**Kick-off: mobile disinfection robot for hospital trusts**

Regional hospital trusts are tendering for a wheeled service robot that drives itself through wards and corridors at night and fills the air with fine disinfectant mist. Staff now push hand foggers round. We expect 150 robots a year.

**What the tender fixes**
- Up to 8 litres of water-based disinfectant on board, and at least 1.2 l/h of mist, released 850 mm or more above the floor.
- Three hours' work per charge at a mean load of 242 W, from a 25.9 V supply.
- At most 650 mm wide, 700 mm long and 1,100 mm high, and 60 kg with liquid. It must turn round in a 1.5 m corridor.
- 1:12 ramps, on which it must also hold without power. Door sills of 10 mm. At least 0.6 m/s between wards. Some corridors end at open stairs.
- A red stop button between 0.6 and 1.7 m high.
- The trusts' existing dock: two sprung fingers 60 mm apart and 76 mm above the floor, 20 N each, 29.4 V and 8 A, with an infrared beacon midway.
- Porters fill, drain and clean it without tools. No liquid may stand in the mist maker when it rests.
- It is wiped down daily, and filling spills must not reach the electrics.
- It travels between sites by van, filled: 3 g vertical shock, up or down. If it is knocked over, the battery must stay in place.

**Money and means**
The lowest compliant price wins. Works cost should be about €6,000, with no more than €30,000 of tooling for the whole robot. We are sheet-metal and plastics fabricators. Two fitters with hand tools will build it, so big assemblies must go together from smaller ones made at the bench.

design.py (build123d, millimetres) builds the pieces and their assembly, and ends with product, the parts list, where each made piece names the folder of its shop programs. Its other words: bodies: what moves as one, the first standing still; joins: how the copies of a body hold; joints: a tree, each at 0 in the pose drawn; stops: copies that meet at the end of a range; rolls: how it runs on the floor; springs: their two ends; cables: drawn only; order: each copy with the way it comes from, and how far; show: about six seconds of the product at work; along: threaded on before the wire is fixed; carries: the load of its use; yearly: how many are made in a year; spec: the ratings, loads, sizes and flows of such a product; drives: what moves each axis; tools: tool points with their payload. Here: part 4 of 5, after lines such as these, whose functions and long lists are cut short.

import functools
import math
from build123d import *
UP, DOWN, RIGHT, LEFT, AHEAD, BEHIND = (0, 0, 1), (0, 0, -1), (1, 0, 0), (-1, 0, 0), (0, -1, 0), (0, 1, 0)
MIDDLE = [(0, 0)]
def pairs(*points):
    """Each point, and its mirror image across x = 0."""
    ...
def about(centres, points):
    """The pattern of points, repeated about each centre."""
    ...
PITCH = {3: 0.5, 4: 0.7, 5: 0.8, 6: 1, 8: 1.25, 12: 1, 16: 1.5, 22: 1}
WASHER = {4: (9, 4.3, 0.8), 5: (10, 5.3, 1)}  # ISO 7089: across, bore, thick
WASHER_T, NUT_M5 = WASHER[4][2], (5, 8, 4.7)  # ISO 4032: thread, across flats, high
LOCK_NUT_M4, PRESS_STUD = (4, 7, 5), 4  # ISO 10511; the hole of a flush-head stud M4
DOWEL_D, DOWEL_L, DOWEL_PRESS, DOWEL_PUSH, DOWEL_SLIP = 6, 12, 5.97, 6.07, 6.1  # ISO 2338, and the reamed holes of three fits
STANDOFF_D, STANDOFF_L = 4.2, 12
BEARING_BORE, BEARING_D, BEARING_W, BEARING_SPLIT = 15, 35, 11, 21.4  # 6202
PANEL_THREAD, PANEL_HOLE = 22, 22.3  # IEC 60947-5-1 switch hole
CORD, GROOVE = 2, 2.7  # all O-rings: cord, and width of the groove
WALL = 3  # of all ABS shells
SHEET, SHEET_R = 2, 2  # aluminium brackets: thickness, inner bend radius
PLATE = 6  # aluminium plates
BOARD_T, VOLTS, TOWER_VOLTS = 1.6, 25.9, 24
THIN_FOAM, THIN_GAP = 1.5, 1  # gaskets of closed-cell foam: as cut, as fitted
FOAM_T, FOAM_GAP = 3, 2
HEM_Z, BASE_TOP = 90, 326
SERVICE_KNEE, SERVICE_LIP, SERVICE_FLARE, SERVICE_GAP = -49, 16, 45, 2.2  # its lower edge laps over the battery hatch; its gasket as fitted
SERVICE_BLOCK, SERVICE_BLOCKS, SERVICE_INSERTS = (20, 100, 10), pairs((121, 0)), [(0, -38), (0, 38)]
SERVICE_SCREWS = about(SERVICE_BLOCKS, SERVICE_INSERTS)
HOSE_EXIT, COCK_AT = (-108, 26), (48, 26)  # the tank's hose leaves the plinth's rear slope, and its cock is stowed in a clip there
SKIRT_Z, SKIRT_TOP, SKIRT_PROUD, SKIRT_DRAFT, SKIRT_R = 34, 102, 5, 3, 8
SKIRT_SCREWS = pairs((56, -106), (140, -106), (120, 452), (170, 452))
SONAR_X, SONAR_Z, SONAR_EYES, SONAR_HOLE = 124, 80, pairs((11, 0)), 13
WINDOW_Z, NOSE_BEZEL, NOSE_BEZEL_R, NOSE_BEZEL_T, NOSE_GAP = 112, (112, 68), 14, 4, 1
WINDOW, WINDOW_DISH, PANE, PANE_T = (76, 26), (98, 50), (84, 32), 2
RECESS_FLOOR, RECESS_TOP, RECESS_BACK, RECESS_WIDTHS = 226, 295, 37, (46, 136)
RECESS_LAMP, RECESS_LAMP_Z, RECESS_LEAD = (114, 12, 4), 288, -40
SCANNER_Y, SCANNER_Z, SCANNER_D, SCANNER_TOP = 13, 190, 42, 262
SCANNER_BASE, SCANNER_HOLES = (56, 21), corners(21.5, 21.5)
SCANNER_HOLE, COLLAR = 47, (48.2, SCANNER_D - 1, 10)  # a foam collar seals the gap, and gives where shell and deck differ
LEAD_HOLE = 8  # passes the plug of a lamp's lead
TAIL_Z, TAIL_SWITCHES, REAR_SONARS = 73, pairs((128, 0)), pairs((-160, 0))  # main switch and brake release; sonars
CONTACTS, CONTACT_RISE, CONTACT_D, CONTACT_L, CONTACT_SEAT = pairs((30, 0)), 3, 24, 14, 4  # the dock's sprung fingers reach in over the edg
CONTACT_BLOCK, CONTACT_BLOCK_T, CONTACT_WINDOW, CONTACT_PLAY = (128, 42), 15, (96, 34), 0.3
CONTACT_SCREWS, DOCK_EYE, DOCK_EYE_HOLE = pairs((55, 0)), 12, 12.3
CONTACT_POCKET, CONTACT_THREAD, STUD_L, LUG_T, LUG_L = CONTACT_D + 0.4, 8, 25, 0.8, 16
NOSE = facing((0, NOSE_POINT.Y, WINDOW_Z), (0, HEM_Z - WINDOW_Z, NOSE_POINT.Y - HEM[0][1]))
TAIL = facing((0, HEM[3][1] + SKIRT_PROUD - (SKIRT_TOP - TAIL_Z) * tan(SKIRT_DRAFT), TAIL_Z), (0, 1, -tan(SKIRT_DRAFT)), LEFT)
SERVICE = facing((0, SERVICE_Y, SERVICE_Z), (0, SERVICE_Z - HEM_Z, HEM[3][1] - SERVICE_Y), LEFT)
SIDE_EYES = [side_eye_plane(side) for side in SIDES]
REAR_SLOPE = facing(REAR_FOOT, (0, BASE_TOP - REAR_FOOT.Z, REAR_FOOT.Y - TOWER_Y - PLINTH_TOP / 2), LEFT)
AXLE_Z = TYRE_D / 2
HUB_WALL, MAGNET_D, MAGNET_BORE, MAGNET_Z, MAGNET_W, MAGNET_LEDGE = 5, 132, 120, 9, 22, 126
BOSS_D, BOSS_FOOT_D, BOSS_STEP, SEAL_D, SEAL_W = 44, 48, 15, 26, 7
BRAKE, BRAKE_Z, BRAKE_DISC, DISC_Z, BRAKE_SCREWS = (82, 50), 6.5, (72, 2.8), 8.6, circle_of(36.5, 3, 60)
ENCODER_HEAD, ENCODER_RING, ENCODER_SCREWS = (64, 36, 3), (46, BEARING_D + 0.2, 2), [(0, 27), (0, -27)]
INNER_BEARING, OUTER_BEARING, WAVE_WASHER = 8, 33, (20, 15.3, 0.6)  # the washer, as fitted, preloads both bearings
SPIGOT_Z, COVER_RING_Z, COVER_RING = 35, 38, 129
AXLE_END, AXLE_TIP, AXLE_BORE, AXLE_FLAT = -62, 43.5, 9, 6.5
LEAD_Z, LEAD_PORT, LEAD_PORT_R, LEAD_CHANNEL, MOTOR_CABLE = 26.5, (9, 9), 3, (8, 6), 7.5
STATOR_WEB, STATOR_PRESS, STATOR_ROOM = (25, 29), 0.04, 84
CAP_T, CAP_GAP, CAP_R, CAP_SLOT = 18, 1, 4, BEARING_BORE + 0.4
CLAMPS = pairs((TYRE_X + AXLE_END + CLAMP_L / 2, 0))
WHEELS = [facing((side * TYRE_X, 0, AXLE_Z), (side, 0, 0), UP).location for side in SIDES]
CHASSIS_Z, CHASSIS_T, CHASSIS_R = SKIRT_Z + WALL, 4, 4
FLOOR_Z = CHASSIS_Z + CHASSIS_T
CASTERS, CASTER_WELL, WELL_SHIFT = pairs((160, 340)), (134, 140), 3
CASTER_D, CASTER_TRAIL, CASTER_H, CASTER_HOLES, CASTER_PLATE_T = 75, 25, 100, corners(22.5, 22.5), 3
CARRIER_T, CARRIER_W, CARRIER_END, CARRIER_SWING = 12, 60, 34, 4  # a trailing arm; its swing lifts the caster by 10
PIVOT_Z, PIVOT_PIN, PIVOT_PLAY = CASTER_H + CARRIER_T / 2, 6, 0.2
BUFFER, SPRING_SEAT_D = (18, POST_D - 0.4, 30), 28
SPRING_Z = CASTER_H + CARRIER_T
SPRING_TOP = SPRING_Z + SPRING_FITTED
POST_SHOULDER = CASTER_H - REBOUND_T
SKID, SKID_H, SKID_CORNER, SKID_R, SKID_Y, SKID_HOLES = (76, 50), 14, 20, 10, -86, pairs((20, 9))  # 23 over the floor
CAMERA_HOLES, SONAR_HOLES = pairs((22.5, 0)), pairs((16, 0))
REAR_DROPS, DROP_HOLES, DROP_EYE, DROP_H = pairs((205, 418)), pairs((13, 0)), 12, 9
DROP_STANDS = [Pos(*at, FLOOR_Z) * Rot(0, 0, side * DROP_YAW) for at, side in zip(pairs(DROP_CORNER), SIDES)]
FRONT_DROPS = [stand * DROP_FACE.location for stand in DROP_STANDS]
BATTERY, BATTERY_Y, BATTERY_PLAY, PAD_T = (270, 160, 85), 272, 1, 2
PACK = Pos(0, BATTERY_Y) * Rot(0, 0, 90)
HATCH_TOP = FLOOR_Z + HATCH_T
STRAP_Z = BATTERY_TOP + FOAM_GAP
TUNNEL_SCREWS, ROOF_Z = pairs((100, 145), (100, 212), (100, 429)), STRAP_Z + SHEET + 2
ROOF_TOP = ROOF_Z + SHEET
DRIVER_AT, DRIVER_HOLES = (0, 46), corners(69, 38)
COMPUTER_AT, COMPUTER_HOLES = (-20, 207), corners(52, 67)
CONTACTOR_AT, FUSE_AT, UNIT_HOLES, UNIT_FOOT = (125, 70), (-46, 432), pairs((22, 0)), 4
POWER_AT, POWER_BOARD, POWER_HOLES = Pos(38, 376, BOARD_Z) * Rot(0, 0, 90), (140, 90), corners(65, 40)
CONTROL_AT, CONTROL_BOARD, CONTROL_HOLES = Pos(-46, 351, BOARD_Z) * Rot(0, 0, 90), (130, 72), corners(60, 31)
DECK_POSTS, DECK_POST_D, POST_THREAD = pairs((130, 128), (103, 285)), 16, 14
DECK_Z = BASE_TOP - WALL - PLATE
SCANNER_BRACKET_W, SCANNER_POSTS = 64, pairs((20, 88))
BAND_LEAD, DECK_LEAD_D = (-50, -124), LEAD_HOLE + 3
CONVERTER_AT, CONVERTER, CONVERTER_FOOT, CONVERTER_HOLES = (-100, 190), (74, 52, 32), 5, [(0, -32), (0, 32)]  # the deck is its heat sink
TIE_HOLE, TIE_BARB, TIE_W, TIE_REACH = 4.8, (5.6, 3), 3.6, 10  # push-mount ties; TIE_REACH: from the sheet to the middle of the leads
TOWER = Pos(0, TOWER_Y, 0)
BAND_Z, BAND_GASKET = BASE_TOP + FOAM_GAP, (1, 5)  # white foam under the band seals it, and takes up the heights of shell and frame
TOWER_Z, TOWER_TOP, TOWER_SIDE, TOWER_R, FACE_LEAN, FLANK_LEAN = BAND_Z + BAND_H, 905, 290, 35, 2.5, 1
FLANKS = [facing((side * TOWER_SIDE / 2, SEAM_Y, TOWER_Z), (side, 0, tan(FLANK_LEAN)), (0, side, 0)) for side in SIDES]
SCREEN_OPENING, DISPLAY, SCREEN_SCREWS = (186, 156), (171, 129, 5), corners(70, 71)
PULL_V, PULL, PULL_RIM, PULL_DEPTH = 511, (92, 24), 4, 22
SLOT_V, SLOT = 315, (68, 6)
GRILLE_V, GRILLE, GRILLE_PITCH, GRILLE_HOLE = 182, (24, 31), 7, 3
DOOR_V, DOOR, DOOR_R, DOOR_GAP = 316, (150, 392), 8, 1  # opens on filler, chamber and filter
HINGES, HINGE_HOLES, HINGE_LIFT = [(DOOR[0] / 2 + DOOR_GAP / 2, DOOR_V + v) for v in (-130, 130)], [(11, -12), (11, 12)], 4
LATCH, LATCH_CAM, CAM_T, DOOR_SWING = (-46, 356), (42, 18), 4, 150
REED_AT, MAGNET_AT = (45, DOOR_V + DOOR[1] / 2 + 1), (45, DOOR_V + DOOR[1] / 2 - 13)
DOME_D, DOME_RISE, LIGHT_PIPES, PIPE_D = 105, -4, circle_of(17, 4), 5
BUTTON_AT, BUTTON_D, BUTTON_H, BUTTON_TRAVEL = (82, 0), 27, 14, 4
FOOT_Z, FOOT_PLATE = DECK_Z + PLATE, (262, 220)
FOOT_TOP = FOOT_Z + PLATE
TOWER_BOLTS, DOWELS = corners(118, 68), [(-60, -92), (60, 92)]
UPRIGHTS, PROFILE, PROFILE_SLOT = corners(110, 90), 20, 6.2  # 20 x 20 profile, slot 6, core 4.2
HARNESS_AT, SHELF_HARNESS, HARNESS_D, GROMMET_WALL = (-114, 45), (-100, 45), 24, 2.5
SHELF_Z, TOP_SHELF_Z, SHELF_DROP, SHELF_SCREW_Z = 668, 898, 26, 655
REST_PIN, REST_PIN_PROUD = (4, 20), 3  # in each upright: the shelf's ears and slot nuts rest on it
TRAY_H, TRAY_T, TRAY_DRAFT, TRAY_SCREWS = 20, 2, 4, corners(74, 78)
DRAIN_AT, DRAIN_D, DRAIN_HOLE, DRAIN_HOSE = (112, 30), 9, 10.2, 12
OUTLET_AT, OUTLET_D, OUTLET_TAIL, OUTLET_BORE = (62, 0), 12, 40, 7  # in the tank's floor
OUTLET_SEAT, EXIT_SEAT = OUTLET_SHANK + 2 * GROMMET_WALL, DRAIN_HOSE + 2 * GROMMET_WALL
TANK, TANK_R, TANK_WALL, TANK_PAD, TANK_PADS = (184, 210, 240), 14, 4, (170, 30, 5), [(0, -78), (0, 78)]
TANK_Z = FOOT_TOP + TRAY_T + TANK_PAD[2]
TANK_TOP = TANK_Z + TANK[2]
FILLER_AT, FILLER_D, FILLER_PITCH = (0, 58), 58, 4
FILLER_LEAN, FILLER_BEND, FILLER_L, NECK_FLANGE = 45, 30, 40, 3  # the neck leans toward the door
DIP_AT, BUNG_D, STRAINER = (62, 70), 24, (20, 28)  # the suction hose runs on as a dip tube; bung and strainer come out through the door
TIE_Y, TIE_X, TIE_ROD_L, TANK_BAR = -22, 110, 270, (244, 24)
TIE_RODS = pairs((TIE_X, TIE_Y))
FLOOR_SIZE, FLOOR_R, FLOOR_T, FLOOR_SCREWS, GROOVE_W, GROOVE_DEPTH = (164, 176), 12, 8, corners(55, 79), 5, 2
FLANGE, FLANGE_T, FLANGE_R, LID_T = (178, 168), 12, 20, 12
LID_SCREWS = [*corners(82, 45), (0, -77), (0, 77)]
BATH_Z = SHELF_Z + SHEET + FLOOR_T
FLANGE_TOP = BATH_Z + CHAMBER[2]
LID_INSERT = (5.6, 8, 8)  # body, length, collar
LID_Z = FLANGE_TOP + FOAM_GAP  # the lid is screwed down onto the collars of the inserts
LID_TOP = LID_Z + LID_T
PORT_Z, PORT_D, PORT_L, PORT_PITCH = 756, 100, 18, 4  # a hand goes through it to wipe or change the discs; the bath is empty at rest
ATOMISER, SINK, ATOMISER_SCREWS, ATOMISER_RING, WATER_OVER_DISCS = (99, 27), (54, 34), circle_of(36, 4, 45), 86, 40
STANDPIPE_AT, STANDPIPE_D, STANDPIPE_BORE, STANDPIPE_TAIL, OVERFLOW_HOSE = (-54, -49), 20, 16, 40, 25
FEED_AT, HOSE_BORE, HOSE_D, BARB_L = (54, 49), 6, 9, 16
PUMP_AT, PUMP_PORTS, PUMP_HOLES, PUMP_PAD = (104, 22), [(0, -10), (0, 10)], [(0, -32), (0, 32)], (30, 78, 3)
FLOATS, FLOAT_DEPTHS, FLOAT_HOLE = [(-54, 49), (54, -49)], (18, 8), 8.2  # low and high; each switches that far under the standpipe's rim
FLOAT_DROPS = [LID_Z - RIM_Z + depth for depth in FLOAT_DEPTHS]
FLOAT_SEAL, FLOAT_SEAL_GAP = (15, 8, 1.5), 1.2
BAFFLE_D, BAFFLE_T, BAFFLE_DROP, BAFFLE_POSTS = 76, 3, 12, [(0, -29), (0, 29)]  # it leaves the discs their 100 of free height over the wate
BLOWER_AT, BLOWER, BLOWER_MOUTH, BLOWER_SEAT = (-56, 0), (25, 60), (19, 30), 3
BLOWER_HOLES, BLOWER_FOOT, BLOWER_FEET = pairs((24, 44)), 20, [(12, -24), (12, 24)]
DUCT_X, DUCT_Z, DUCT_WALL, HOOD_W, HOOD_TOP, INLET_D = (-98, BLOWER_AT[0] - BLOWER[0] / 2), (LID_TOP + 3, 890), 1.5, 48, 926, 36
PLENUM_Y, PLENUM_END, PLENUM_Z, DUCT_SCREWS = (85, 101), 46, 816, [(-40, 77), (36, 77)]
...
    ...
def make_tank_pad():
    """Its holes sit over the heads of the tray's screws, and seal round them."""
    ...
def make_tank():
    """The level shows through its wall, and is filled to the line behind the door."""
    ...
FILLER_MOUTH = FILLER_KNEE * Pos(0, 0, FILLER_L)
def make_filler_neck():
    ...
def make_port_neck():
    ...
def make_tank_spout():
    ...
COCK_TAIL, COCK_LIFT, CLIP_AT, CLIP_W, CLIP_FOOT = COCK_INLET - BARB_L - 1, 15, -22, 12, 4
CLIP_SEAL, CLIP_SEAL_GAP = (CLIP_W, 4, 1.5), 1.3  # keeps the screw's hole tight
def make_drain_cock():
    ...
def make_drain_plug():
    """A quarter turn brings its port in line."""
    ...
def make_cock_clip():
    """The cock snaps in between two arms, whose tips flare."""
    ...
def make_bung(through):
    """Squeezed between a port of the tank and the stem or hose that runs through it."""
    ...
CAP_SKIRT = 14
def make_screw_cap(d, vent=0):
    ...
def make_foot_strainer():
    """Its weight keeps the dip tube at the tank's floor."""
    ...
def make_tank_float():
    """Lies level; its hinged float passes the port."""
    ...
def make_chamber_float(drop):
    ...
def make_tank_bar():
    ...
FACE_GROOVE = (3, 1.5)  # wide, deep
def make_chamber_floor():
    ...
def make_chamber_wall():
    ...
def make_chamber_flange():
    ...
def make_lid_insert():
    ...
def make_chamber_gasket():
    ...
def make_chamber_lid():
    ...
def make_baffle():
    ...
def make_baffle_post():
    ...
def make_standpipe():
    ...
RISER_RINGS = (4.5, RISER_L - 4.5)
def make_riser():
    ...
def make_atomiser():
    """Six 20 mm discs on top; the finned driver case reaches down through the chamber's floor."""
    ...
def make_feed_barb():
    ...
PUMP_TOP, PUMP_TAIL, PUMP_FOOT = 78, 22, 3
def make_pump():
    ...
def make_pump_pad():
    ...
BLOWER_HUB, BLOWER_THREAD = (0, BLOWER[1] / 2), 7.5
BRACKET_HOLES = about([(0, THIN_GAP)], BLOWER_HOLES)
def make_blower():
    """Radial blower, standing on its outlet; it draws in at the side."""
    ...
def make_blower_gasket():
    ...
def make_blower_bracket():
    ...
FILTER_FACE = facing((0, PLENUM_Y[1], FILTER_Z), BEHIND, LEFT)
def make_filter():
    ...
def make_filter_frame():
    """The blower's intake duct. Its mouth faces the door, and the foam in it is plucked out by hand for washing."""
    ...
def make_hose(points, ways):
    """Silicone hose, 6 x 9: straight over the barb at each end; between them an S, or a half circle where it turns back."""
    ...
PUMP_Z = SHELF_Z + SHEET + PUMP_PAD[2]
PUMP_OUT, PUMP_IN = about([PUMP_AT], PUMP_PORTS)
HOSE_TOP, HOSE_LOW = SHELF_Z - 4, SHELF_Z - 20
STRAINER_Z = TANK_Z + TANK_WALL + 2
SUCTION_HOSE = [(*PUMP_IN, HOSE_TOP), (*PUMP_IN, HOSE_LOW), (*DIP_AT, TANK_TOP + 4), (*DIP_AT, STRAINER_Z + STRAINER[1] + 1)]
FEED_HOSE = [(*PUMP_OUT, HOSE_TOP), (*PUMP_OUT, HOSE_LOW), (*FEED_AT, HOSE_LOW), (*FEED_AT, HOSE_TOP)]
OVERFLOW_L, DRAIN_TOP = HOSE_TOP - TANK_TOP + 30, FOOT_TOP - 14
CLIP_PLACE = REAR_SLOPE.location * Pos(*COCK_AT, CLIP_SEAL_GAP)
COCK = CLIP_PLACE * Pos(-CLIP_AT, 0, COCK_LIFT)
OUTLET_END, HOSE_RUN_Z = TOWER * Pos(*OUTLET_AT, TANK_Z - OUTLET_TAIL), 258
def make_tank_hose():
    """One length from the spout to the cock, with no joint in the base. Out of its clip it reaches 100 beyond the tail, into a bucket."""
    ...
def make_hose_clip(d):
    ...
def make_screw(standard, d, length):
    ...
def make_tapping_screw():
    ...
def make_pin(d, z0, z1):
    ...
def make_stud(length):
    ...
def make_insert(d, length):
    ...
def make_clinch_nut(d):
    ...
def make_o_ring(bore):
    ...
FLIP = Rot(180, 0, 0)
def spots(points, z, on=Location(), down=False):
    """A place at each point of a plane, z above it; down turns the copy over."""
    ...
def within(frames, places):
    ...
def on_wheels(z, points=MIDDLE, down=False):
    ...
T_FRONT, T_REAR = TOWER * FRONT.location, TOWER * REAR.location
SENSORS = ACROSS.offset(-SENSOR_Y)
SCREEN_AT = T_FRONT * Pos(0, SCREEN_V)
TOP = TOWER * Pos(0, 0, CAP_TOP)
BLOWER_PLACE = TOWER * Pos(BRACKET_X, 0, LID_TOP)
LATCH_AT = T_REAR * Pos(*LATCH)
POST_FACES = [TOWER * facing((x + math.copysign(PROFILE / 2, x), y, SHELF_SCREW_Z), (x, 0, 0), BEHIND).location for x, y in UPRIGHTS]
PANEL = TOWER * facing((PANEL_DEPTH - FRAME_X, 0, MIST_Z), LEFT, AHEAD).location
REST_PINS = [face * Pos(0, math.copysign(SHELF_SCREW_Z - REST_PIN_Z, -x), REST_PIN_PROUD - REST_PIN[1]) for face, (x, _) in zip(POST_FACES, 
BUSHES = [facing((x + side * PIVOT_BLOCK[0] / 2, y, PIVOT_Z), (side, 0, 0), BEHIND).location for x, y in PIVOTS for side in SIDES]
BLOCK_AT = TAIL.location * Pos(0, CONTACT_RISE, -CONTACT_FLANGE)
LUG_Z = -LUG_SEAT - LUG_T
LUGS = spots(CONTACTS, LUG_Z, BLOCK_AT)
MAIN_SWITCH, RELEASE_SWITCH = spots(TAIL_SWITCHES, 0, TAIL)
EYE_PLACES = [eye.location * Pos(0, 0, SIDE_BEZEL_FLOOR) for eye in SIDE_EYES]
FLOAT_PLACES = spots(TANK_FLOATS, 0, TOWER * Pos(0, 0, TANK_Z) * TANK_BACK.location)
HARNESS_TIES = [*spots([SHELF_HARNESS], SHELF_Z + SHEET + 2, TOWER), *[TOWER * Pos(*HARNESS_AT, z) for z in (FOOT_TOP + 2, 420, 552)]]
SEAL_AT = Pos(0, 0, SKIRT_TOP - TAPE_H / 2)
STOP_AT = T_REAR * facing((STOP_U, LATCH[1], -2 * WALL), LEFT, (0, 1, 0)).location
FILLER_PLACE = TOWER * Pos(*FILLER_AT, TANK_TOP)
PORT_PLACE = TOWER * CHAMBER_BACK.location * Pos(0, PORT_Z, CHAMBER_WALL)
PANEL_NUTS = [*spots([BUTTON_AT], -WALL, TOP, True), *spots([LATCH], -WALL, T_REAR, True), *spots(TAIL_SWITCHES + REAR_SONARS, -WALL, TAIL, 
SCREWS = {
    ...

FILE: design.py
    "Foot screw": ("ISO10642", 5, 16, spots(UPRIGHTS, FOOT_Z, TOWER, True)),
    "Tower bolt": ("ISO10642", 6, 12, spots(TOWER_BOLTS, FOOT_TOP, TOWER)),
    "Tray screw": ("ISO7380", 4, 6, spots(TRAY_SCREWS, FOOT_TOP + TRAY_T, TOWER)),
    "Atomiser screw": ("ISO7380", 4, 14, spots(ATOMISER_SCREWS, BATH_Z - FLOOR_T, TOWER, True)),
    "Lid screw": ("ISO7380", 4, 20, spots(LID_SCREWS, LID_TOP, TOWER)),
    "Blower screw": ("ISO7380", 3, 8, spots(BRACKET_HOLES, SHEET, BLOWER_PLACE * ALONG.location)),
    "Blower foot screw": ("ISO7380", 3, 8, spots(BLOWER_FEET, SHEET, BLOWER_PLACE)),
    "Duct screw": ("ISO7380", 3, 8, spots(DUCT_SCREWS, DUCT_Z[0], TOWER)),
    "Chamber screw": ("ISO7380", 4, 10, spots(FLOOR_SCREWS, SHELF_Z, TOWER, True)),
    "Pump screw": ("ISO7380", 3, 10, spots(about([PUMP_AT], PUMP_HOLES), PUMP_Z + PUMP_FOOT, TOWER)),
    "Shelf screw": ("ISO7380", 4, 8, within(POST_FACES, [Pos(0, 0, SHEET + WASHER_T)])),
    "Spacer screw": ("ISO7380", 4, 8, spots(NOZZLE_SCREWS, TOP_SHELF_Z, TOWER, True)),
    "Mist board screw": ("ISO7380", 3, 6, spots(MIST_HOLES, STANDOFF_L + BOARD_T, PANEL)),
    "Panel screw": ("ISO7380", 4, 8, spots(PANEL_SCREWS, PANEL_DEPTH + SHEET + WASHER_T, PANEL)),
    "Top shelf screw": ("ISO7380", 5, 12, spots(UPRIGHTS, TOP_SHELF_Z + SHEET, TOWER)),
    "Screen screw": ("ISO7380", 3, 6, spots(SCREEN_SCREWS, -WALL - SHEET, SCREEN_AT, True)),
    "Front shell screw": ("ISO7380", 4, 8, spots(FRONT_BOSSES, -BOSS_DEPTH - SHEET, T_FRONT, True)),
    "Lug screw": ("ISO7380", 4, 8, spots(LUG_SCREWS, TOP_SHELF_Z + 2 * SHEET, TOWER)),
    "Fixed leaf screw": ("ISO7380", 3, 6, spots(about(HINGES, HINGE_HOLES), -WALL, T_REAR, True)),
    "Door leaf screw": ("ISO7380", 3, 6, spots(about(HINGES, DOOR_LEAF_HOLES), -WALL, T_REAR, True)),
    "Cam screw": ("ISO7380", 4, 6, spots(MIDDLE, CAM_Z - CAM_T - WASHER_T, LATCH_AT, True)),
    "Rear shell screw": ("ISO7380", 4, 8, spots(REAR_SCREWS, 0, T_REAR)),
    "Nozzle screw": ("ISO4762", 4, 16, spots(NOZZLE_SCREWS, FLANGE_HIGH - NOZZLE_SINK[1] + WASHER_T, TOP)),
}


def fit(part, places):
    return [place * part for place in places]


def screws(name):
    *size, places = SCREWS[name]
    return fit(make_screw(*size), places)


def tied(name):
    return fit(make_tie(*TIE_SIZES[name]), [seat.location for piece, _, seat in TIES if piece == name])


if __name__ == "__main__":
    assembly = Compound(children=[
        Location() * make_chassis_tray(),  # Chassis tray-1
        *fit(make_sleeve(STANDOFF_D, 3, STANDOFF_L), spots(BASE_STANDOFFS, ROOF_Z) + spots(MIST_HOLES, 0, PANEL)),  # Standoff
        *fit(make_axle_block(), spots(CLAMPS, FLOOR_Z)),  # Axle block
        *fit(make_axle_cap(), spots(CLAMPS, AXLE_Z + CAP_GAP)),  # Axle cap
        *fit(make_axle(), WHEELS),  # Axle
        *fit(make_axle_lead_bush(), WHEELS),  # Axle lead bush
        *fit(make_sleeve(AXLE_BORE + 0.2, MOTOR_CABLE + 0.1, 8), on_wheels(AXLE_END)),  # Axle mouth bush
        *fit(make_sleeve(*WAVE_WASHER), on_wheels(OUTER_SHOULDER)),  # Wave washer
        *fit(make_stator(), WHEELS),  # Motor stator
        *fit(make_sleeve(MAGNET_D - 0.06, MAGNET_BORE, MAGNET_W), on_wheels(MAGNET_Z)),  # Motor rotor
        *fit(make_brake(), WHEELS),  # Brake
        *fit(make_brake_disc(), WHEELS),  # Brake disc
        *fit(make_encoder_board(), on_wheels(STATOR_WEB[1])),  # Encoder head
        *fit(make_sleeve(*ENCODER_RING), on_wheels(SPIGOT_Z - ENCODER_RING[2])),  # Encoder ring
        *fit(make_sleeve(BEARING_SPLIT, BEARING_BORE, BEARING_W), on_wheels(INNER_BEARING) + on_wheels(OUTER_BEARING)),  # Bearing inner ring
        *fit(make_sleeve(BEARING_D, BEARING_SPLIT + 0.1, BEARING_W), on_wheels(INNER_BEARING) + on_wheels(OUTER_BEARING)),  # Bearing outer ring
        *fit(make_sleeve(SEAL_D + 0.2, BEARING_BORE, SEAL_W), on_wheels(0)),  # Shaft seal
        *fit(make_wheel_hub(), WHEELS),  # Wheel hub
        *fit(make_wheel_cover(), WHEELS),  # Wheel cover
        *fit(make_o_ring(COVER_RING), on_wheels(COVER_RING_Z)),  # Cover O-ring
        *fit(make_tyre(), WHEELS),  # Tyre
        *fit(make_guide_post(), spots(GUIDE_POSTS, FLOOR_Z)),  # Guide post
        *fit(make_rebound_washer(), spots(GUIDE_POSTS, POST_SHOULDER)),  # Rebound washer
        *fit(make_caster_carrier(), spots(CASTERS, CASTER_H)),  # Caster carrier
        *fit(make_pivot_block(), spots(PIVOTS, FLOOR_Z)),  # Pivot block
        *fit(make_guide_bush(), BUSHES),  # Guide bush
        *fit(make_pin(PIVOT_PIN, 0, CARRIER_W), within(spots(PIVOTS, PIVOT_Z), [ALONG.offset(-CARRIER_W / 2).location])),  # Pivot pin
        *fit(make_caster_spring(), spots(GUIDE_POSTS, SPRING_Z)),  # Caster spring
        *fit(make_spring_seat(), spots(GUIDE_POSTS, SPRING_TOP)),  # Spring seat
        *fit(make_sleeve(*BUFFER), spots(GUIDE_POSTS, SPRING_TOP - BUFFER[2])),  # Buffer
        *fit(make_caster_plate(), spots(CASTERS, 0)),  # Caster plate
        *fit(make_caster_fork(), spots(CASTERS, 0)),  # Caster fork
        *fit(make_caster_wheel(), within(spots(about(CASTERS, [(0, CASTER_TRAIL)]), CASTER_D / 2), [ALONG.location])),  # Caster wheel
        Pos(0, SKID_Y, CHASSIS_Z) * make_nose_skid(),  # Nose skid-1
        Location() * make_sensor_bracket(),  # Sensor bracket-1
        SENSORS.location * Pos(0, WINDOW_Z) * make_depth_camera(),  # Depth camera-1
        *fit(make_sonar(), spots(pairs((SONAR_X, SONAR_Z)), 0, SENSORS)),  # Sonar
        *fit(make_drop_bracket(), DROP_STANDS),  # Drop bracket
        *fit(make_drop_sensor(), FRONT_DROPS + spots(REAR_DROPS, FLOOR_Z)),  # Drop sensor
        Location() * make_battery_hatch(),  # Battery hatch-1
        PACK * Pos(0, 0, HATCH_TOP) * make_battery_mat(),  # Battery mat-1
        PACK * Pos(0, 0, HATCH_TOP + PAD_T) * make_battery(),  # Battery-1
        PACK * Pos(0, 0, STRAP_Z - FOAM_T) * make_battery_pad(),  # Battery pad-1

        PACK * Pos(0, 0, HATCH_TOP) * make_battery_strap(),  # Battery strap-1
        Location() * make_battery_tunnel(),  # Battery tunnel-1
        *fit(make_stud(12), spots(STRAP_STUDS, FLOOR_Z) + spots(ROOF_STUDS, ROOF_Z) + [stud.location for stud in BRIDGE_STUDS]),  # Stud
        *fit(make_nut(*LOCK_NUT_M4), spots(STRAP_STUDS, HATCH_TOP + SHEET) + spots(ROOF_STUDS, ROOF_TOP + UNIT_FOOT)),  # Lock nut
        Location() * make_harness_bridge(),  # Harness bridge-1
        *fit(make_nut(*LOCK_NUT_M4), [stud.offset(2 * SHEET).location for stud in BRIDGE_STUDS]),  # Bridge nut
        *tied("Lead tie"),  # Lead tie
        *tied("Cable tie"),  # Cable tie
        *tied("Small loom tie"),  # Small loom tie
        *tied("Medium loom tie"),  # Medium loom tie
        *tied("Large loom tie"),  # Large loom tie
        *tied("Hanger tie"),  # Hanger tie
        *tied("Floor tie"),  # Floor tie
        *tied("Motor cable tie"),  # Motor cable tie
        Pos(*DRIVER_AT, FLOOR_Z) * make_motor_driver(),  # Motor driver-1
        Pos(*COMPUTER_AT, ROOF_TOP) * make_computer(),  # Computer-1
        Pos(*CONTACTOR_AT, FLOOR_Z) * make_contactor(),  # Contactor-1
        Pos(*FUSE_AT, ROOF_TOP) * make_fuse_holder(),  # Main fuse-1
        POWER_AT * make_power_board(),  # Power board-1
        CONTROL_AT * make_base_controller(),  # Base controller-1
        *fit(make_post(DECK_POST_L), spots(DECK_POSTS, FLOOR_Z)),  # Deck post
        TOWER * Pos(0, 0, DECK_Z) * make_deck_plate(),  # Deck plate-1
        *fit(make_pin(DOWEL_D, 0, DOWEL_L), spots(DOWELS, DECK_Z, TOWER) + spots(CHASSIS_DOWELS, CHASSIS_Z)),  # Dowel
        Pos(*CONVERTER_AT, DECK_Z) * make_tower_converter(),  # Tower converter-1
        *fit(make_post(SCANNER_POST_L), spots(SCANNER_POSTS, SCANNER_Z)),  # Scanner post
        Pos(0, 0, SCANNER_Z - PLATE) * make_scanner_bracket(),  # Scanner bracket-1
        Pos(0, SCANNER_Y, SCANNER_Z) * make_scanner(),  # Laser scanner-1
        Pos(0, SCANNER_Y, RECESS_FLOOR - COLLAR[2]) * make_sleeve(*COLLAR),  # Scanner collar-1
        Location() * make_skirt(),  # Skirt-1
        *fit(make_sleeve(*WASHER[4]), spots(SKIRT_SCREWS, SKIRT_Z, down=True)),  # Skirt washer
        *fit(make_skirt_seal(-1), [SEAL_AT, SEAL_AT * Rot(0, 180, 0)]),  # Front skirt seal
        *fit(make_skirt_seal(1), [SEAL_AT, SEAL_AT * Rot(0, 180, 0)]),  # Rear skirt seal
        Location() * make_safety_edge(1),  # Right safety edge-1
        Location() * make_safety_edge(-1),  # Left safety edge-1
        Location() * make_middle_edge(),  # Middle safety edge-1
        *fit(make_rear_sonar(), spots(REAR_SONARS, 0, TAIL)),  # Rear sonar
        BLOCK_AT * make_contact_block(),  # Contact block-1
        BLOCK_AT * Pos(0, 0, CONTACT_BLOCK_T) * make_dock_receiver(),  # Dock receiver-1
        BLOCK_AT * FLIP * make_nut(DOCK_EYE, 17, 4),  # Receiver nut-1
        *fit(make_charging_contact(), spots(CONTACTS, CONTACT_SEAT, BLOCK_AT)),  # Charging contact
        *fit(make_pin(5, -STUD_L, 0), spots(CONTACTS, CONTACT_SEAT + CONTACT_THREAD - 1, BLOCK_AT)),  # Contact stud
        *fit(make_sleeve(*WASHER[5]), spots(CONTACTS, 0, BLOCK_AT, True)),  # Contact washer
        *fit(make_nut(*NUT_M5), spots(CONTACTS, -WASHER[5][2], BLOCK_AT, True) + spots(CONTACTS, LUG_Z, BLOCK_AT, True)),  # Contact nut
        *fit(make_ring_lug(), LUGS),  # Ring lug
        *fit(make_terminal_boot(), spots(CONTACTS, 0, BLOCK_AT)),  # Terminal boot
        MAIN_SWITCH * make_tail_switch(),  # Main switch-1
        RELEASE_SWITCH * make_tail_switch(),  # Brake release switch-1
        *fit(make_nut(PANEL_THREAD, 26, 4), PANEL_NUTS),  # Panel nut
        Location() * make_base_shell(),  # Base shell-1
        *fit(make_service_block(), spots(SERVICE_BLOCKS, -WALL - SERVICE_BLOCK[2], SERVICE)),  # Service block
        SERVICE.location * Pos(0, 0, SERVICE_GAP) * make_service_cover(),  # Service cover-1
        SERVICE.location * Pos(0, 0, SERVICE_GAP - FOAM_T) * make_service_gasket(),  # Service gasket-1
        COCK * make_drain_cock(),  # Drain cock-1
        COCK * make_drain_plug(),  # Drain plug-1
        CLIP_PLACE * make_cock_clip(),  # Cock clip-1
        CLIP_PLACE * FLIP * make_sleeve(*CLIP_SEAL),  # Clip seal-1
        REAR_SLOPE.location * Pos(*COCK_AT, -WALL) * FLIP * make_nut(*LOCK_NUT_M4),  # Clip nut-1
        REAR_SLOPE.location * Pos(*HOSE_EXIT, -WALL) * make_grommet(EXIT_SEAT, WALL),  # Hose grommet-1
        NOSE.location * make_nose_bezel(),  # Nose bezel-1
        NOSE.location * Pos(0, 0, -PANE_T) * make_nose_window(),  # Nose window-1
        Location() * make_recess_insert(),  # Recess insert-1
        ACROSS.location * Pos(0, RECESS_LAMP_Z, -RECESS_BACK) * make_recess_lamp(),  # Recess lamp-1
        *fit(make_side_bezel(), [eye.location for eye in SIDE_EYES]),  # Side bezel
        *fit(make_side_sensor(), EYE_PLACES),  # Side sensor
        TOWER * Pos(0, 0, BASE_TOP) * make_band_gasket(),  # Band gasket-1
        TOWER * Pos(0, 0, BAND_Z) * make_light_band(),  # Light band-1
        TOWER * Pos(0, 0, BASE_TOP + 6) * make_band_strip(),  # Band lamp-1
        TOWER * Pos(0, 0, FOOT_Z) * make_foot_plate(),  # Foot plate-1
        *fit(make_upright(), spots(UPRIGHTS, FOOT_TOP, TOWER)),  # Upright
        *fit(make_pin(REST_PIN[0], 0, REST_PIN[1]), REST_PINS),  # Rest pin
        *fit(make_slot_nut(), POST_FACES + spots(PANEL_SCREWS, PANEL_DEPTH, PANEL)),  # Slot nut
        *fit(make_sleeve(*WASHER[4]), within(POST_FACES, [Pos(0, 0, SHEET)]) + spots(PANEL_SCREWS, PANEL_DEPTH + SHEET, PANEL)),  # Frame washer
        TOWER * Pos(*HARNESS_AT, FOOT_Z) * make_grommet(HARNESS_D, PLATE),  # Foot grommet-1
        TOWER * Pos(*SHELF_HARNESS, SHELF_Z) * make_grommet(HARNESS_D, SHEET),  # Shelf grommet-1
        *fit(make_sleeve(HARNESS_D - 2, HARNESS_D - 2 * GROMMET_WALL, TIE_W), HARNESS_TIES),  # Harness tie
        TOWER * Pos(*DOME_LEAD, TOP_SHELF_Z) * make_grommet(DOME_GROMMET, SHEET),  # Dome lead grommet-1
        TOWER * Pos(*BAND_LEAD, DECK_Z) * make_sleeve(DECK_LEAD_D + 0.3, LEAD_HOLE, PLATE),  # Band lead bush-1
        TOWER * Pos(0, 0, FOOT_TOP) * make_drip_tray(),  # Drip tray-1
        TOWER * Pos(*DRAIN_AT, FOOT_TOP + TRAY_T) * make_drain_spout(),  # Drain spout-1
        TOWER * Pos(*OUTLET_AT, FOOT_TOP) * make_grommet(OUTLET_SEAT, TRAY_T),  # Tray grommet-1
        TOWER * Pos(*DRAIN_AT, SKIRT_Z) * make_sleeve(DRAIN_HOSE, DRAIN_D, DRAIN_TOP - SKIRT_Z),  # Drain hose-1
        *fit(make_tank_pad(), spots(TANK_PADS, FOOT_TOP + TRAY_T, TOWER)),  # Tank pad
        TOWER * Pos(0, 0, TANK_Z) * make_tank(),  # Tank-1
        FILLER_PLACE * make_filler_neck(),  # Filler neck-1
        TOWER * Pos(*OUTLET_AT, TANK_Z) * make_tank_spout(),  # Tank spout-1
        Location() * make_tank_hose(),  # Tank hose-1
        *fit(make_hose_clip(DRAIN_HOSE), [OUTLET_END * Pos(0, 0, 6), COCK * ALONG.offset(COCK_TAIL + 6).location * Rot(0, 0, 90)]),  # Tank hose clip
        TOWER * Pos(*DIP_AT, TANK_TOP) * make_bung(HOSE_D),  # Dip tube bung-1
        *fit(make_bung(8), FLOAT_PLACES),  # Float bung
        FILLER_PLACE * FILLER_MOUTH * make_screw_cap(FILLER_D, vent=1.5),  # Filler cap-1
        TOWER * Pos(*DIP_AT, STRAINER_Z) * make_foot_strainer(),  # Foot strainer-1
        *fit(make_tank_float(), FLOAT_PLACES),  # Tank float switch
        TOWER * Pos(0, TIE_Y, TANK_TOP) * make_tank_bar(),  # Tank bar-1
        *fit(make_pin(5, -TIE_ROD_L, 0), spots(TIE_RODS, FOOT_Z + 0.5, TOWER, True)),  # Tie rod
        *fit(make_nut(5, 8, 6.2), spots(TIE_RODS, TANK_TOP + PLATE, TOWER)),  # Tie nut
        TOWER * make_chamber_shelf(),  # Chamber shelf-1
        *fit(make_clinch_nut(4), spots(REAR_SCREWS, -WALL - SHEET, T_REAR, True) + spots(LUG_SCREWS, TOP_SHELF_Z, TOWER, True)),  # Shell clinch nut
        *fit(make_stud(8), spots(LUG_STUDS, SHELF_Z, TOWER)),  # Lug stud
        *fit(make_clinch_nut(3), spots(about([PUMP_AT], PUMP_HOLES), SHELF_Z, TOWER, True)),  # Pump clinch nut
        TOWER * Pos(0, 0, BATH_Z - FLOOR_T) * make_chamber_floor(),  # Chamber floor-1
        TOWER * Pos(0, 0, BATH_Z - GROOVE_DEPTH) * make_chamber_wall(),  # Chamber wall-1
        PORT_PLACE * make_port_neck(),  # Port neck-1
        PORT_PLACE * Pos(0, 0, PORT_L) * make_screw_cap(PORT_D),  # Port cap-1
        TOWER * Pos(0, 0, FLANGE_TOP - FLANGE_T) * make_chamber_flange(),  # Chamber flange-1
        *fit(make_lid_insert(), spots(LID_SCREWS, FLANGE_TOP, TOWER)),  # Lid insert
        TOWER * Pos(0, 0, LID_Z - FOAM_T) * make_chamber_gasket(),  # Chamber gasket-1
        TOWER * Pos(0, 0, LID_Z) * make_chamber_lid(),  # Chamber lid-1
        *fit(make_baffle_post(), spots(BAFFLE_POSTS, LID_Z - BAFFLE_DROP, TOWER)),  # Baffle post
        TOWER * Pos(0, 0, LID_Z - BAFFLE_DROP) * make_baffle(),  # Baffle-1
        TOWER * Pos(*STANDPIPE_AT, BATH_Z - STANDPIPE_TAIL) * make_standpipe(),  # Standpipe-1
        TOWER * Pos(*STANDPIPE_AT, HOSE_TOP - OVERFLOW_L) * make_sleeve(OVERFLOW_HOSE, STANDPIPE_D - 0.5, OVERFLOW_L),  # Overflow hose-1
        TOWER * Pos(*STANDPIPE_AT, HOSE_TOP - 14) * make_hose_clip(OVERFLOW_HOSE),  # Overflow clip-1
        TOWER * Pos(0, 0, BATH_Z) * make_atomiser(),  # Atomiser-1
        TOWER * Pos(0, 0, BATH_Z - FACE_GROOVE[1] + CORD / 2) * make_o_ring(ATOMISER_RING),  # Atomiser O-ring-1
        TOWER * Pos(*FEED_AT, BATH_Z - FLOOR_T) * make_feed_barb(),  # Feed barb-1
        TOWER * Pos(*FLOATS[0], LID_Z) * make_chamber_float(FLOAT_DROPS[0]),  # Low float switch-1
        TOWER * Pos(*FLOATS[1], LID_Z) * make_chamber_float(FLOAT_DROPS[1]),  # High float switch-1
        *fit(make_sleeve(*FLOAT_SEAL), spots(FLOATS, LID_Z, TOWER, True)),  # Float seal
        *fit(make_nut(8, 13, 4), spots(FLOATS, LID_TOP, TOWER)),  # Float nut
        TOWER * Pos(*BLOWER_AT, LID_TOP) * make_blower_gasket(),  # Blower gasket-1
        TOWER * Pos(*BLOWER_AT, LID_TOP + THIN_GAP) * make_blower(),  # Blower-1
        BLOWER_PLACE * make_blower_bracket(),  # Blower bracket-1
        TOWER * make_filter_frame(),  # Filter frame-1
        TOWER * FILTER_FACE.location * FLIP * make_filter(),  # Filter-1
        TOWER * Pos(*PUMP_AT, SHELF_Z + SHEET) * make_pump_pad(),  # Pump pad-1
        TOWER * Pos(*PUMP_AT, PUMP_Z) * make_pump(),  # Pump-1
        TOWER * make_hose(SUCTION_HOSE, [DOWN, DOWN]),  # Suction hose-1
        TOWER * make_hose(FEED_HOSE, [DOWN, UP]),  # Feed hose-1
        *fit(make_hose_clip(HOSE_D), spots([PUMP_IN, PUMP_OUT, FEED_AT], HOSE_TOP - 8, TOWER) + spots([DIP_AT], STRAINER_Z + STRAINER[1] + 4, TOWER)),  # Hose clip
        TOWER * Pos(0, 0, RISER_Z) * make_riser(),  # Riser-1
        *fit(make_o_ring(RISER_RING), [TOWER * Pos(0, 0, RISER_Z + z) for z in RISER_RINGS]),  # Riser O-ring
        TOWER * make_top_shelf(),  # Top shelf-1
        PANEL * make_mist_panel(),  # Mist panel-1
        PANEL * Pos(0, 0, STANDOFF_L) * make_mist_controller(),  # Mist controller-1
        *fit(make_nut(4, 7, SPACER_L), spots(NOZZLE_SCREWS, TOP_SHELF_Z + SHEET, TOWER)),  # Cap spacer
        TOWER * make_front_shell(),  # Front shell-1
        *fit(make_seam_strip(), [TOWER * flank.location * Pos(0, (TOWER_TOP - TOWER_Z) / 2, -2 * WALL) for flank in FLANKS]),  # Seam strip
        *fit(make_shell_boss(), spots(FRONT_BOSSES, -WALL, T_FRONT, True)),  # Shell boss
        *fit(make_insert(4, 8), spots(FRONT_BOSSES, -BOSS_DEPTH, T_FRONT, True) + spots(SERVICE_SCREWS, -WALL, SERVICE)),  # Boss insert
        *fit(make_shell_lug(), within([TOWER], LUG_PLACES)),  # Shell lug
        SCREEN_AT * make_screen_bezel(),  # Screen bezel-1
        *fit(make_insert(3, 4), spots(SCREEN_SCREWS, -WALL, SCREEN_AT, True)),  # Bezel insert
        SCREEN_AT * Pos(0, 0, BEZEL_LEDGE - THIN_FOAM) * make_screen_gasket(),  # Screen gasket-1
        SCREEN_AT * Pos(0, 0, -WALL) * make_display(),  # Display-1
        SCREEN_AT * Pos(0, 0, -WALL - SHEET) * make_screen_bracket(),  # Screen bracket-1
        T_FRONT * Pos(0, PULL_V) * make_finger_pull(),  # Finger pull-1
        T_FRONT * Pos(0, SLOT_V, -WALL) * FLIP * make_speaker(),  # Speaker-1
        T_FRONT * Pos(0, GRILLE_V, -WALL) * FLIP * make_grille_mesh(),  # Grille mesh-1
        TOWER * make_rear_shell(),  # Rear shell-1
        T_REAR * Pos(0, 0, -WALL) * make_door(),  # Door-1
        T_REAR * Pos(0, DOOR_V, -2 * WALL) * make_door_frame(),  # Door frame-1
        STOP_AT * make_door_stop(),  # Door stop-1
        *fit(make_fixed_leaf(), spots(HINGES, 0, T_REAR)),  # Fixed leaf
        *fit(make_door_leaf(), spots(HINGES, 0, T_REAR)),  # Door leaf
        LATCH_AT * make_latch_body(),  # Latch body-1
        LATCH_AT * make_latch_barrel(),  # Latch barrel-1
        LATCH_AT * Pos(0, 0, CAM_Z - CAM_T) * make_latch_cam(),  # Latch cam-1
        LATCH_AT * Pos(0, 0, CAM_Z - CAM_T - WASHER_T) * make_sleeve(*WASHER[4]),  # Cam washer-1
        T_REAR * Pos(*REED_AT, -2 * WALL) * FLIP * make_reed_housing(),  # Door switch-1
        T_REAR * Pos(*MAGNET_AT, -WALL) * FLIP * make_reed_housing(),  # Door magnet-1
        TOWER * make_cap(),  # Cap-1
        TOWER * Pos(0, 0, TOWER_TOP) * make_cap_seal(),  # Cap seal-1
        TOP * Pos(*BUTTON_AT) * make_stop_switch(),  # Stop switch-1
        TOP * Pos(*BUTTON_AT) * make_stop_button(),  # Stop button-1
        TOP * make_nozzle_gasket(),  # Nozzle gasket-1
        TOP * make_nozzle(),  # Nozzle-1
        *fit(make_sleeve(*WASHER[4]), spots(NOZZLE_SCREWS, FLANGE_HIGH - NOZZLE_SINK[1], TOP)),  # Nozzle washer
        TOP * Pos(0, 0, NOZZLE_RING_Z) * make_o_ring(NOZZLE_RING),  # Nozzle O-ring-1
        TOP * Pos(0, 0, FLANGE_HIGH) * make_dome_light_ring(),  # Dome light ring-1
        *fit(make_tapping_screw(), spots(LIGHT_RING_SCREWS, FLANGE_HIGH + BOARD_T, TOP)),  # Light ring screw
        TOP * make_dome(),  # Dome-1
        *fit(make_light_pipe(), spots(LIGHT_PIPES, PIPE_Z, TOP)),  # Light pipe
        *screws("Encoder screw"),  # Encoder screw
        *screws("Brake screw"),  # Brake screw
        *screws("Cover screw"),  # Cover screw
        *screws("Block screw"),  # Block screw
        *screws("Clamp bolt"),  # Clamp bolt
        *screws("Post screw"),  # Post screw
        *screws("Caster screw"),  # Caster screw
        *screws("Seat screw"),  # Seat screw
        *screws("Skid screw"),  # Skid screw

        *screws("Bracket screw"),  # Bracket screw
        *screws("Sensor screw"),  # Sensor screw
        *screws("Drop sensor screw"),  # Drop sensor screw
        *screws("Drop bracket screw"),  # Drop bracket screw
        *screws("Tunnel screw"),  # Tunnel screw
        *screws("Hatch screw"),  # Hatch screw
        *screws("Contact block screw"),  # Contact block screw
        *screws("Unit screw"),  # Unit screw
        *screws("Base board screw"),  # Base board screw
        *screws("Scanner screw"),  # Scanner screw
        *screws("Hanger screw"),  # Hanger screw
        *screws("Converter screw"),  # Converter screw
        *screws("Deck screw"),  # Deck screw
        *screws("Skirt screw"),  # Skirt screw
        *screws("Service screw"),  # Service screw
        *screws("Clip screw"),  # Clip screw
        *screws("Base shell screw"),  # Base shell screw
        *screws("Foot screw"),  # Foot screw
        *screws("Tower bolt"),  # Tower bolt
        *screws("Tray screw"),  # Tray screw
        *screws("Atomiser screw"),  # Atomiser screw
        *screws("Lid screw"),  # Lid screw
        *screws("Blower screw"),  # Blower screw
        *screws("Blower foot screw"),  # Blower foot screw
        *screws("Duct screw"),  # Duct screw
        *screws("Chamber screw"),  # Chamber screw
        *screws("Pump screw"),  # Pump screw
        *screws("Shelf screw"),  # Shelf screw
        *screws("Spacer screw"),  # Spacer screw
        *screws("Mist board screw"),  # Mist board screw
        *screws("Panel screw"),  # Panel screw
        *screws("Top shelf screw"),  # Top shelf screw
        *screws("Screen screw"),  # Screen screw
        *screws("Front shell screw"),  # Front shell screw
        *screws("Lug screw"),  # Lug screw
        *screws("Fixed leaf screw"),  # Fixed leaf screw
        *screws("Door leaf screw"),  # Door leaf screw
        *screws("Cam screw"),  # Cam screw
        *screws("Rear shell screw"),  # Rear shell screw
        *screws("Nozzle screw"),  # Nozzle screw
    ])


# ---------------------------------------------------------------- product

GREY, BRIGHT, BLACK = "#6e6d71 paint", "aluminium", "black plastic"
ALLOY, BENDING, PP = "aluminium 6061-T6", "aluminium 5052-H32", "PP"
FOAM = ("foam", "dark grey plastic")  # closed-cell EPDM; only the filter is of open-cell foam
MADE = {
    "Chassis tray": ("mild steel S235", "black paint"), "Axle block": (ALLOY, BRIGHT), "Axle cap": (ALLOY, BRIGHT),
    "Axle": ("stainless steel 303", "stainless steel"), "Wheel hub": (ALLOY, "black paint"), "Wheel cover": (ALLOY, "chrome"),
    "Guide post": ("stainless steel 303", "stainless steel"), "Rebound washer": ("rubber NBR", "black rubber"),
    "Caster carrier": (ALLOY, BRIGHT), "Caster spring": ("spring steel", "blackened steel"), "Spring seat": (ALLOY, BRIGHT),
    "Nose skid": ("acetal (POM)", BLACK), "Sensor bracket": (BENDING, BRIGHT), "Battery mat": ("rubber EPDM", "black rubber"),
    "Battery pad": FOAM, "Battery strap": (BENDING, BRIGHT), "Power board": ("FR4", "green plastic"),
    "Base controller": ("FR4", "green plastic"), "Deck post": (ALLOY, BRIGHT), "Deck plate": (ALLOY, BRIGHT),
    "Scanner bracket": (ALLOY, BRIGHT), "Skirt": ("ABS", GREY), "Contact block": ("acetal (POM)", BLACK),
    "Charging contact": ("copper", "nickel"), "Base shell": ("ABS", GREY), "Nose bezel": ("resin", GREY),
    "Nose window": ("acrylic", "#14141c plastic"), "Recess insert": ("PA12", "#2a2aa8 paint"), "Light band": ("acrylic", "#f2f4ff plastic"),
    "Foot plate": (ALLOY, BRIGHT), "Upright": ("aluminium 6063-T6", BRIGHT), "Drip tray": (PP, "white plastic"),
    "Tank pad": ("rubber EPDM", "black rubber"), "Tank": ("HDPE", "white plastic"), "Tank bar": (ALLOY, BRIGHT),
    "Chamber shelf": (BENDING, BRIGHT), "Chamber floor": (PP, "#d8d2bc plastic"), "Chamber wall": (PP, "#d8d2bc plastic"),
    "Chamber flange": (PP, "#d8d2bc plastic"), "Chamber gasket": FOAM, "Chamber lid": (PP, "#d8d2bc plastic"),
    "Baffle post": (PP, "#d8d2bc plastic"), "Baffle": (PP, "#d8d2bc plastic"), "Standpipe": (PP, "#d8d2bc plastic"),
    "Riser": (PP, "#d8d2bc plastic"), "Blower bracket": (BENDING, BRIGHT), "Pump pad": ("rubber EPDM", "black rubber"),
    "Top shelf": (BENDING, BRIGHT), "Mist panel": (BENDING, BRIGHT), "Mist controller": ("FR4", "green plastic"), "Front shell": ("ABS", GREY),
    "Seam strip": ("ABS", "grey plastic"), "Shell boss": ("ABS", "grey plastic"), "Screen bezel": ("PA12", GREY),
    "Screen bracket": (BENDING, BRIGHT), "Finger pull": ("resin", "#5c5c66 paint"), "Filter": ("foam", "#1c1c1c plastic"),
    "Filter frame": ("PA12", "dark grey plastic"), "Rear shell": ("ABS", GREY), "Door": ("ABS", GREY), "Door stop": ("ABS", "grey plastic"),
    "Latch cam": ("stainless steel 304", "stainless steel"), "Cap": ("ABS", GREY), "Nozzle gasket": FOAM,
    "Nozzle": (PP, BLACK), "Dome light ring": ("FR4", "white plastic"), "Dome": ("resin", "#1414b4 plastic"),
    "Light pipe": ("acrylic", "#dfe8ff plastic"), "Battery hatch": (BENDING, GREY), "Service cover": ("ABS", GREY),
    "Service block": ("ABS", "grey plastic"), "Screen gasket": FOAM, "Blower gasket": FOAM, "Door frame": ("ABS", "dark grey plastic"),
    "Pivot block": (ALLOY, BRIGHT), "Drop bracket": ("mild steel S235", "zinc steel"), "Battery tunnel": (BENDING, BRIGHT),
    "Scanner post": (ALLOY, BRIGHT), "Scanner collar": FOAM, "Band gasket": ("foam", "#f2f4ff plastic"), "Shell lug": (BENDING, BRIGHT),
    "Harness bridge": (BENDING, "black paint"), "Service gasket": FOAM, "Side bezel": ("resin", GREY),
}


def bought(name, finish, material, grams, threads=()):
    return {"bought": name, "finish": finish, "material": material, "grams": grams, "threads": list(threads)}


def thread(d, start, end, male=False, pitch=None):
    return {"male": male, "d": d, "pitch": pitch or PITCH[d], "from": list(start), "to": list(end)}


def taps(d, points, z0, z1):
    return [thread(d, (x, y, z0), (x, y, z1)) for x, y in points]


def stem(d, z0, z1):
    return [thread(d, (0, 0, z0), (0, 0, z1), male=True)]


MOTOR = "frameless outer-rotor brushless motor 24 V 150 W, 5 Nm rated, 12 Nm peak"
ENCODER = "magnetic ring encoder 4096 counts with Hall tracks, 5 V"
BRAKE_UNIT = "spring-applied parking brake 4 Nm, released at 24 V 6 W"
COCK_UNIT = "in-line PP drain cock, 9 mm barb"
EDGE_UNIT = "safety edge 14 x 25, made to shape, with 8.2 k end resistor, 3.3 V 0.01 W"
TAPE = "EPDM foam tape 3.5 x 8, self-adhesive"
CASTER = "swivel caster 75 mm, ball race, polyurethane tread, 60 kg"
HINGE = "stainless butt hinge 40 x 37 with rear threads"
LATCH_UNIT = "quarter-turn wing latch M22 with detents"
STOP_UNIT = "latching stop button 22 mm, two NC contacts, 24 V 3 A"
HOSE = "silicone hose 6 x 9"
STEEL, RUBBER, CLEAR_HOSE = "stainless steel", "black rubber", "#e6e6dc plastic"
BOUGHT = {
    "Standoff": {"bought": f"STANDOFF M3x{STANDOFF_L}"},
    "Motor stator": bought(MOTOR, "copper", "electrical steel M270-35A", 1250, taps(3, ENCODER_SCREWS, *STATOR_WEB)),
    "Motor rotor": bought(MOTOR, "blackened steel", "mild steel S235", 400),
    "Brake": bought(BRAKE_UNIT, "zinc steel", "mild steel S235", 400, taps(4, BRAKE_SCREWS, STATOR_WEB[0], STATOR_WEB[0] - BRAKE_THREAD)),
    "Brake disc": bought(BRAKE_UNIT, "blackened steel", "mild steel S235", 40),
    "Encoder head": bought(ENCODER, "green plastic", "FR4", 12),
    "Encoder ring": bought(ENCODER, "blackened steel", "mild steel S235", 10),
    "Bearing inner ring": {"bought": "BEARING 6202"},
    "Bearing outer ring": {"bought": "BEARING 6202"},
    "Shaft seal": bought("radial shaft seal 15 x 26 x 7 NBR", RUBBER, "rubber NBR", 5),
    "Cover O-ring": {"bought": f"ORING {COVER_RING}x{CORD}"},
    "Tyre": bought("solid rubber tyre 200 x 45", "#2a2a2c rubber", "rubber NR", 560),
    "Guide bush": bought("sintered bronze flanged bush 6 x 10 x 10", "bronze", "sintered bronze", 4.5),
    "Pivot pin": {"bought": f"ISO2338 {PIVOT_PIN}x{CARRIER_W}"},
    "Buffer": bought("hollow rubber spring 18 x 10 x 30", RUBBER, "rubber NR", 6),
    "Caster plate": bought(CASTER, "zinc steel", "mild steel S235", 130),
    "Caster fork": bought(CASTER, "zinc steel", "mild steel S235", 190),
    "Caster wheel": bought(CASTER, "dark grey plastic", "TPU", 120),
    "Depth camera": bought("USB depth camera 5 V 3 W", "dark grey plastic", ALLOY, 75, taps(3, CAMERA_HOLES, 0, 6)),
    "Sonar": bought("ultrasonic range sensor 5 V 0.1 W", BLACK, "ABS", 20, taps(3, SONAR_HOLES, 0, 6)),
    "Rear sonar": bought("ultrasonic range sensor M22, 5 V 0.1 W", BLACK, "ABS", 12, stem(PANEL_THREAD, 0, -REAR_SONAR_L)),
    "Dock receiver": bought("infrared docking receiver M12, 5 V 0.05 W", BLACK, "PC", 3, stem(DOCK_EYE, 0, -DOCK_EYE_L)),
    "Receiver nut": bought("panel nut M12 x 1", "dark grey plastic", "PA6", 0.6, taps(DOCK_EYE, MIDDLE, 0, 4)),
    "Right safety edge": bought(EDGE_UNIT, "#6e6d71 rubber", "rubber EPDM", 40),
    "Left safety edge": bought(EDGE_UNIT, "#6e6d71 rubber", "rubber EPDM", 40),
    "Middle safety edge": bought(EDGE_UNIT, "#6e6d71 rubber", "rubber EPDM", 45),
    "Front skirt seal": bought(TAPE, "#6e6d71 rubber", "foam", 1),
    "Rear skirt seal": bought(TAPE, "#6e6d71 rubber", "foam", 2),
    "Drop sensor": bought("infrared time-of-flight drop sensor 5 V 0.1 W", BLACK, "ABS", 6),
    "Battery": bought("lithium-ion battery pack 25.9 V 40 Ah with BMS protection and thermistor", "#24489c plastic", "ABS V0", 6000),
    "Motor driver": bought("dual hub-motor servo driver 24 V, 2 x 15 A, CAN, two brake outputs, enable input, plug-in terminals", "blackened steel", ALLOY, 430),
    "Computer": bought("fanless navigation computer 12 V 20 W", "dark grey paint", ALLOY, 750),
    "Contactor": bought("DC contactor 50 A, coil 24 V 2 W", BLACK, "PBT-GF30 V0", 120),
    "Main fuse": bought("two-way fuse holder with 30 A and 2 A 32 V fuses", BLACK, "PBT-GF30 V0", 40),
    "Dowel": {"bought": f"ISO2338 {DOWEL_D}x{DOWEL_L}"},
    "Rest pin": {"bought": f"ISO2338 {REST_PIN[0]}x{REST_PIN[1]}"},
    "Stud": {"bought": "STUD M4x12"},
    "Lug stud": {"bought": "STUD M4x8"},
    "Lock nut": {"bought": "ISO10511 M4"},
    "Bridge nut": {"bought": "ISO10511 M4"},
    "Clip nut": {"bought": "ISO10511 M4"},
    **{name: bought(f"releasable push-mount cable tie for a {TIE_HOLE} hole in {grip} sheet, {reach:g} high, drawn to {loop:g}", BLACK, "PA6", 1 if reach == TIE_REACH else 2)
       for name, (loop, reach, grip) in TIE_SIZES.items()},
    "Laser scanner": bought("2D laser scanner, 25 m, 5 V 2 W", "#15153a plastic", "PC", 150, taps(3, SCANNER_HOLES, 0, 6)),
    "Main switch": bought("two-pole latching main switch 22 mm, 36 V 30 A", STEEL, "stainless steel 304", 45, stem(PANEL_THREAD, 0, -16)),
    "Brake release switch": bought("latching switch 22 mm, three changeover contacts, 36 V 3 A", BLACK, "PA6-GF30", 25, stem(PANEL_THREAD, 0, -16)),
    "Panel nut": bought("panel nut M22 x 1", "nickel", "brass C360", 6, taps(PANEL_THREAD, MIDDLE, 0, 4)),
    "Recess lamp": bought("blue LED light bar 12 V 1 W", "#2f8cff plastic", "PC", 8),
    "Side sensor": bought("infrared side range sensor 5 V 0.1 W", BLACK, "ABS", 6),
    "Band lamp": bought("white LED strip 12 V 5 W", "white plastic", "PET", 25),
    "Slot nut": bought("slot nut M4 for slot 6", "zinc steel", "mild steel S235", 2, taps(4, MIDDLE, *SLOT_NUT)),
    "Foot grommet": bought("rubber grommet 24 x 6", RUBBER, "rubber EPDM", 3),
    "Shelf grommet": bought("rubber grommet 24 x 2", RUBBER, "rubber EPDM", 2),
    "Dome lead grommet": bought("rubber grommet 13 x 2", RUBBER, "rubber EPDM", 0.8),
    "Tray grommet": bought("rubber grommet 25 x 2", RUBBER, "rubber EPDM", 2),
    "Hose grommet": bought("rubber grommet 17 x 3", RUBBER, "rubber EPDM", 1),
    "Band lead bush": bought("silicone cable bush 8 x 11", RUBBER, "silicone", 0.3),
    "Axle lead bush": bought("silicone edge bush 9 x 9", RUBBER, "silicone", 0.1),
    "Axle mouth bush": bought("silicone cable bush 7.5 x 9", RUBBER, "silicone", 0.2),
    "Wave washer": bought("nested wave spring washer 15.3 x 20 x 0.15, three turns of three waves, 1.6 high when free", "blackened steel", "spring steel", 0.5),
    "Harness tie": bought("cable tie 3.6 mm", BLACK, "PA6", 0.5),
    "Tower converter": bought("potted buck-boost converter, 18 to 36 V in, 24 V 8 A out", BRIGHT, "aluminium A380", 300),
    "Skirt washer": {"bought": "ISO7089 M4"},
    "Frame washer": {"bought": "ISO7089 M4"},
    "Nozzle washer": {"bought": "ISO7089 M4"},
    "Contact stud": {"bought": f"ROD M5x{STUD_L}"},
    "Contact washer": {"bought": "ISO7089 M5"},
    "Contact nut": {"bought": "ISO4032 M5"},
    "Ring lug": bought("crimp ring lug M5 for 1.5 mm2", "nickel", "copper", 1.2),
    "Terminal boot": bought("insulating boot for an M5 stud terminal", RUBBER, "rubber EPDM", 2),
    "Float seal": bought("EPDM sealing washer 8 x 15 x 1.5", RUBBER, "rubber EPDM", 0.3),
    "Drain spout": bought("weld-in drain spout with 9 mm barb", "white plastic", PP, 2),
    "Drain hose": bought("silicone hose 9 x 12", CLEAR_HOSE, "silicone", 16),
    "Filler cap": bought("vented screw cap 58 mm", "#24489c plastic", PP, 18, [thread(FILLER_D, (0, 0, 0), (0, 0, -CAP_SKIRT), pitch=FILLER_PITCH)]),
    "Filler neck": bought("weld-on tank neck 58 mm, 45 degree elbow", "white plastic", "HDPE", 48,
                          [thread(FILLER_D, point(FILLER_MOUTH, 0, 0, 0), point(FILLER_MOUTH, 0, 0, -CAP_SKIRT - 1), True, FILLER_PITCH)]),
    "Port cap": bought("screw cap 100 mm with EPDM liner", "#24489c plastic", PP, 40, [thread(PORT_D, (0, 0, 0), (0, 0, -CAP_SKIRT), pitch=PORT_PITCH)]),
    "Port neck": bought("weld-on inspection neck 100 mm", "white plastic", PP, 25, [thread(PORT_D, (0, 0, PORT_L), (0, 0, NECK_FLANGE), True, PORT_PITCH)]),
    "Tank spout": bought("weld-in tank spout with 9 mm barb", "white plastic", "HDPE", 6),
    "Tank hose": {**bought("silicone hose 9 x 12", CLEAR_HOSE, "silicone", 26), "tube": DRAIN_HOSE},
    "Tank hose clip": bought("spring hose clip 12", STEEL, "stainless spring steel 301", 1.5),
    "Drain cock": bought(COCK_UNIT, "dark grey plastic", PP, 9),
    "Drain plug": bought(COCK_UNIT, "dark grey plastic", PP, 3),
    "Cock clip": bought("snap-in pipe clip 16 for an M4 screw", "dark grey plastic", "PA6", 2),
    "Clip seal": bought("EPDM sealing washer 4 x 12 x 1.5", RUBBER, "rubber EPDM", 0.2),
    "Lid insert": bought("headed, knurled heat-set insert M4 x 10", "nickel", "brass C360", 1.4, taps(4, MIDDLE, FOAM_GAP, -LID_INSERT[1])),
    "Grille mesh": bought("black insect mesh", "#1c1c1c plastic", "PET", 6),
    "Cap seal": bought("EPDM T-section seal, joined to a ring", "#6e6d71 rubber", "rubber EPDM", 19),
    "Dip tube bung": bought("rubber bung 24 with 9 mm bore", RUBBER, "rubber EPDM", 7),
    "Float bung": bought("rubber bung 24 with 8 mm bore", RUBBER, "rubber EPDM", 7),
    "Foot strainer": bought("weighted foot strainer with 6 mm barb", STEEL, "stainless steel 316", 35),
    "Tank float switch": bought("side-entry reed float switch with 8 mm stem, 24 V 0.1 A", "white plastic", PP, 14),
    "Tie rod": {"bought": f"ROD M5x{TIE_ROD_L}"},
    "Tie nut": {"bought": "ISO7040 M5"},
    "Shell clinch nut": {"bought": "CLINCH M4"},
    "Pump clinch nut": {"bought": "CLINCH M3"},
    "Overflow hose": bought("silicone hose 19.5 x 25", CLEAR_HOSE, "silicone", 26),
    "Overflow clip": bought("spring hose clip 25", STEEL, "stainless spring steel 301", 4),
    "Atomiser": bought("ultrasonic atomiser 1.7 MHz 24 V 120 W, 1.5 l/h, with heat sink, dry-run and 50 C cut-out", STEEL, "stainless steel 316", 650, taps(4, ATOMISER_SCREWS, 0, 8)),
    "Atomiser O-ring": {"bought": f"ORING {ATOMISER_RING}x{CORD}"},
    "Feed barb": bought("weld-in barb for 6 mm hose", "white plastic", PP, 2),
    "Low float switch": bought("reed float switch M8, long stem, 24 V 0.1 A", "white plastic", PP, 15, stem(8, 0, LID_T + 7)),
    "High float switch": bought("reed float switch M8, short stem, 24 V 0.1 A", "white plastic", PP, 13, stem(8, 0, LID_T + 7)),
    "Float nut": {"bought": "ISO4035 M8"},
    "Blower": bought("radial blower fan 60 x 25, 24 V 4 W", BLACK, "PBT-GF30", 55, [thread(3, (BLOWER[0] / 2, y, z), (BLOWER[0] / 2 - BLOWER_THREAD, y, z)) for y, z in BLOWER_HOLES]),
    "Pump": bought("diaphragm pump 24 V 5 W, 0.4 l/min", BLACK, PP, 140),
    "Suction hose": {**bought(HOSE, CLEAR_HOSE, "silicone", 13), "tube": HOSE_D},
    "Feed hose": {**bought(HOSE, CLEAR_HOSE, "silicone", 6), "tube": HOSE_D},
    "Hose clip": bought("spring hose clip 9", STEEL, "stainless spring steel 301", 1),
    "Riser O-ring": {"bought": f"ORING {RISER_RING}x{CORD}"},
    "Cap spacer": bought(f"hexagon spacer M4 x {SPACER_L}", "nickel", "brass C360", 9, taps(4, MIDDLE, 0, SPACER_L)),
    "Boss insert": {"bought": "INSERT M4x8"},
    "Bezel insert": {"bought": "INSERT M3x4"},
    "Display": bought("8 inch touch display with driver board and audio amplifier, 12 V 6 W", "#1f62d6 plastic", "glass", 330),
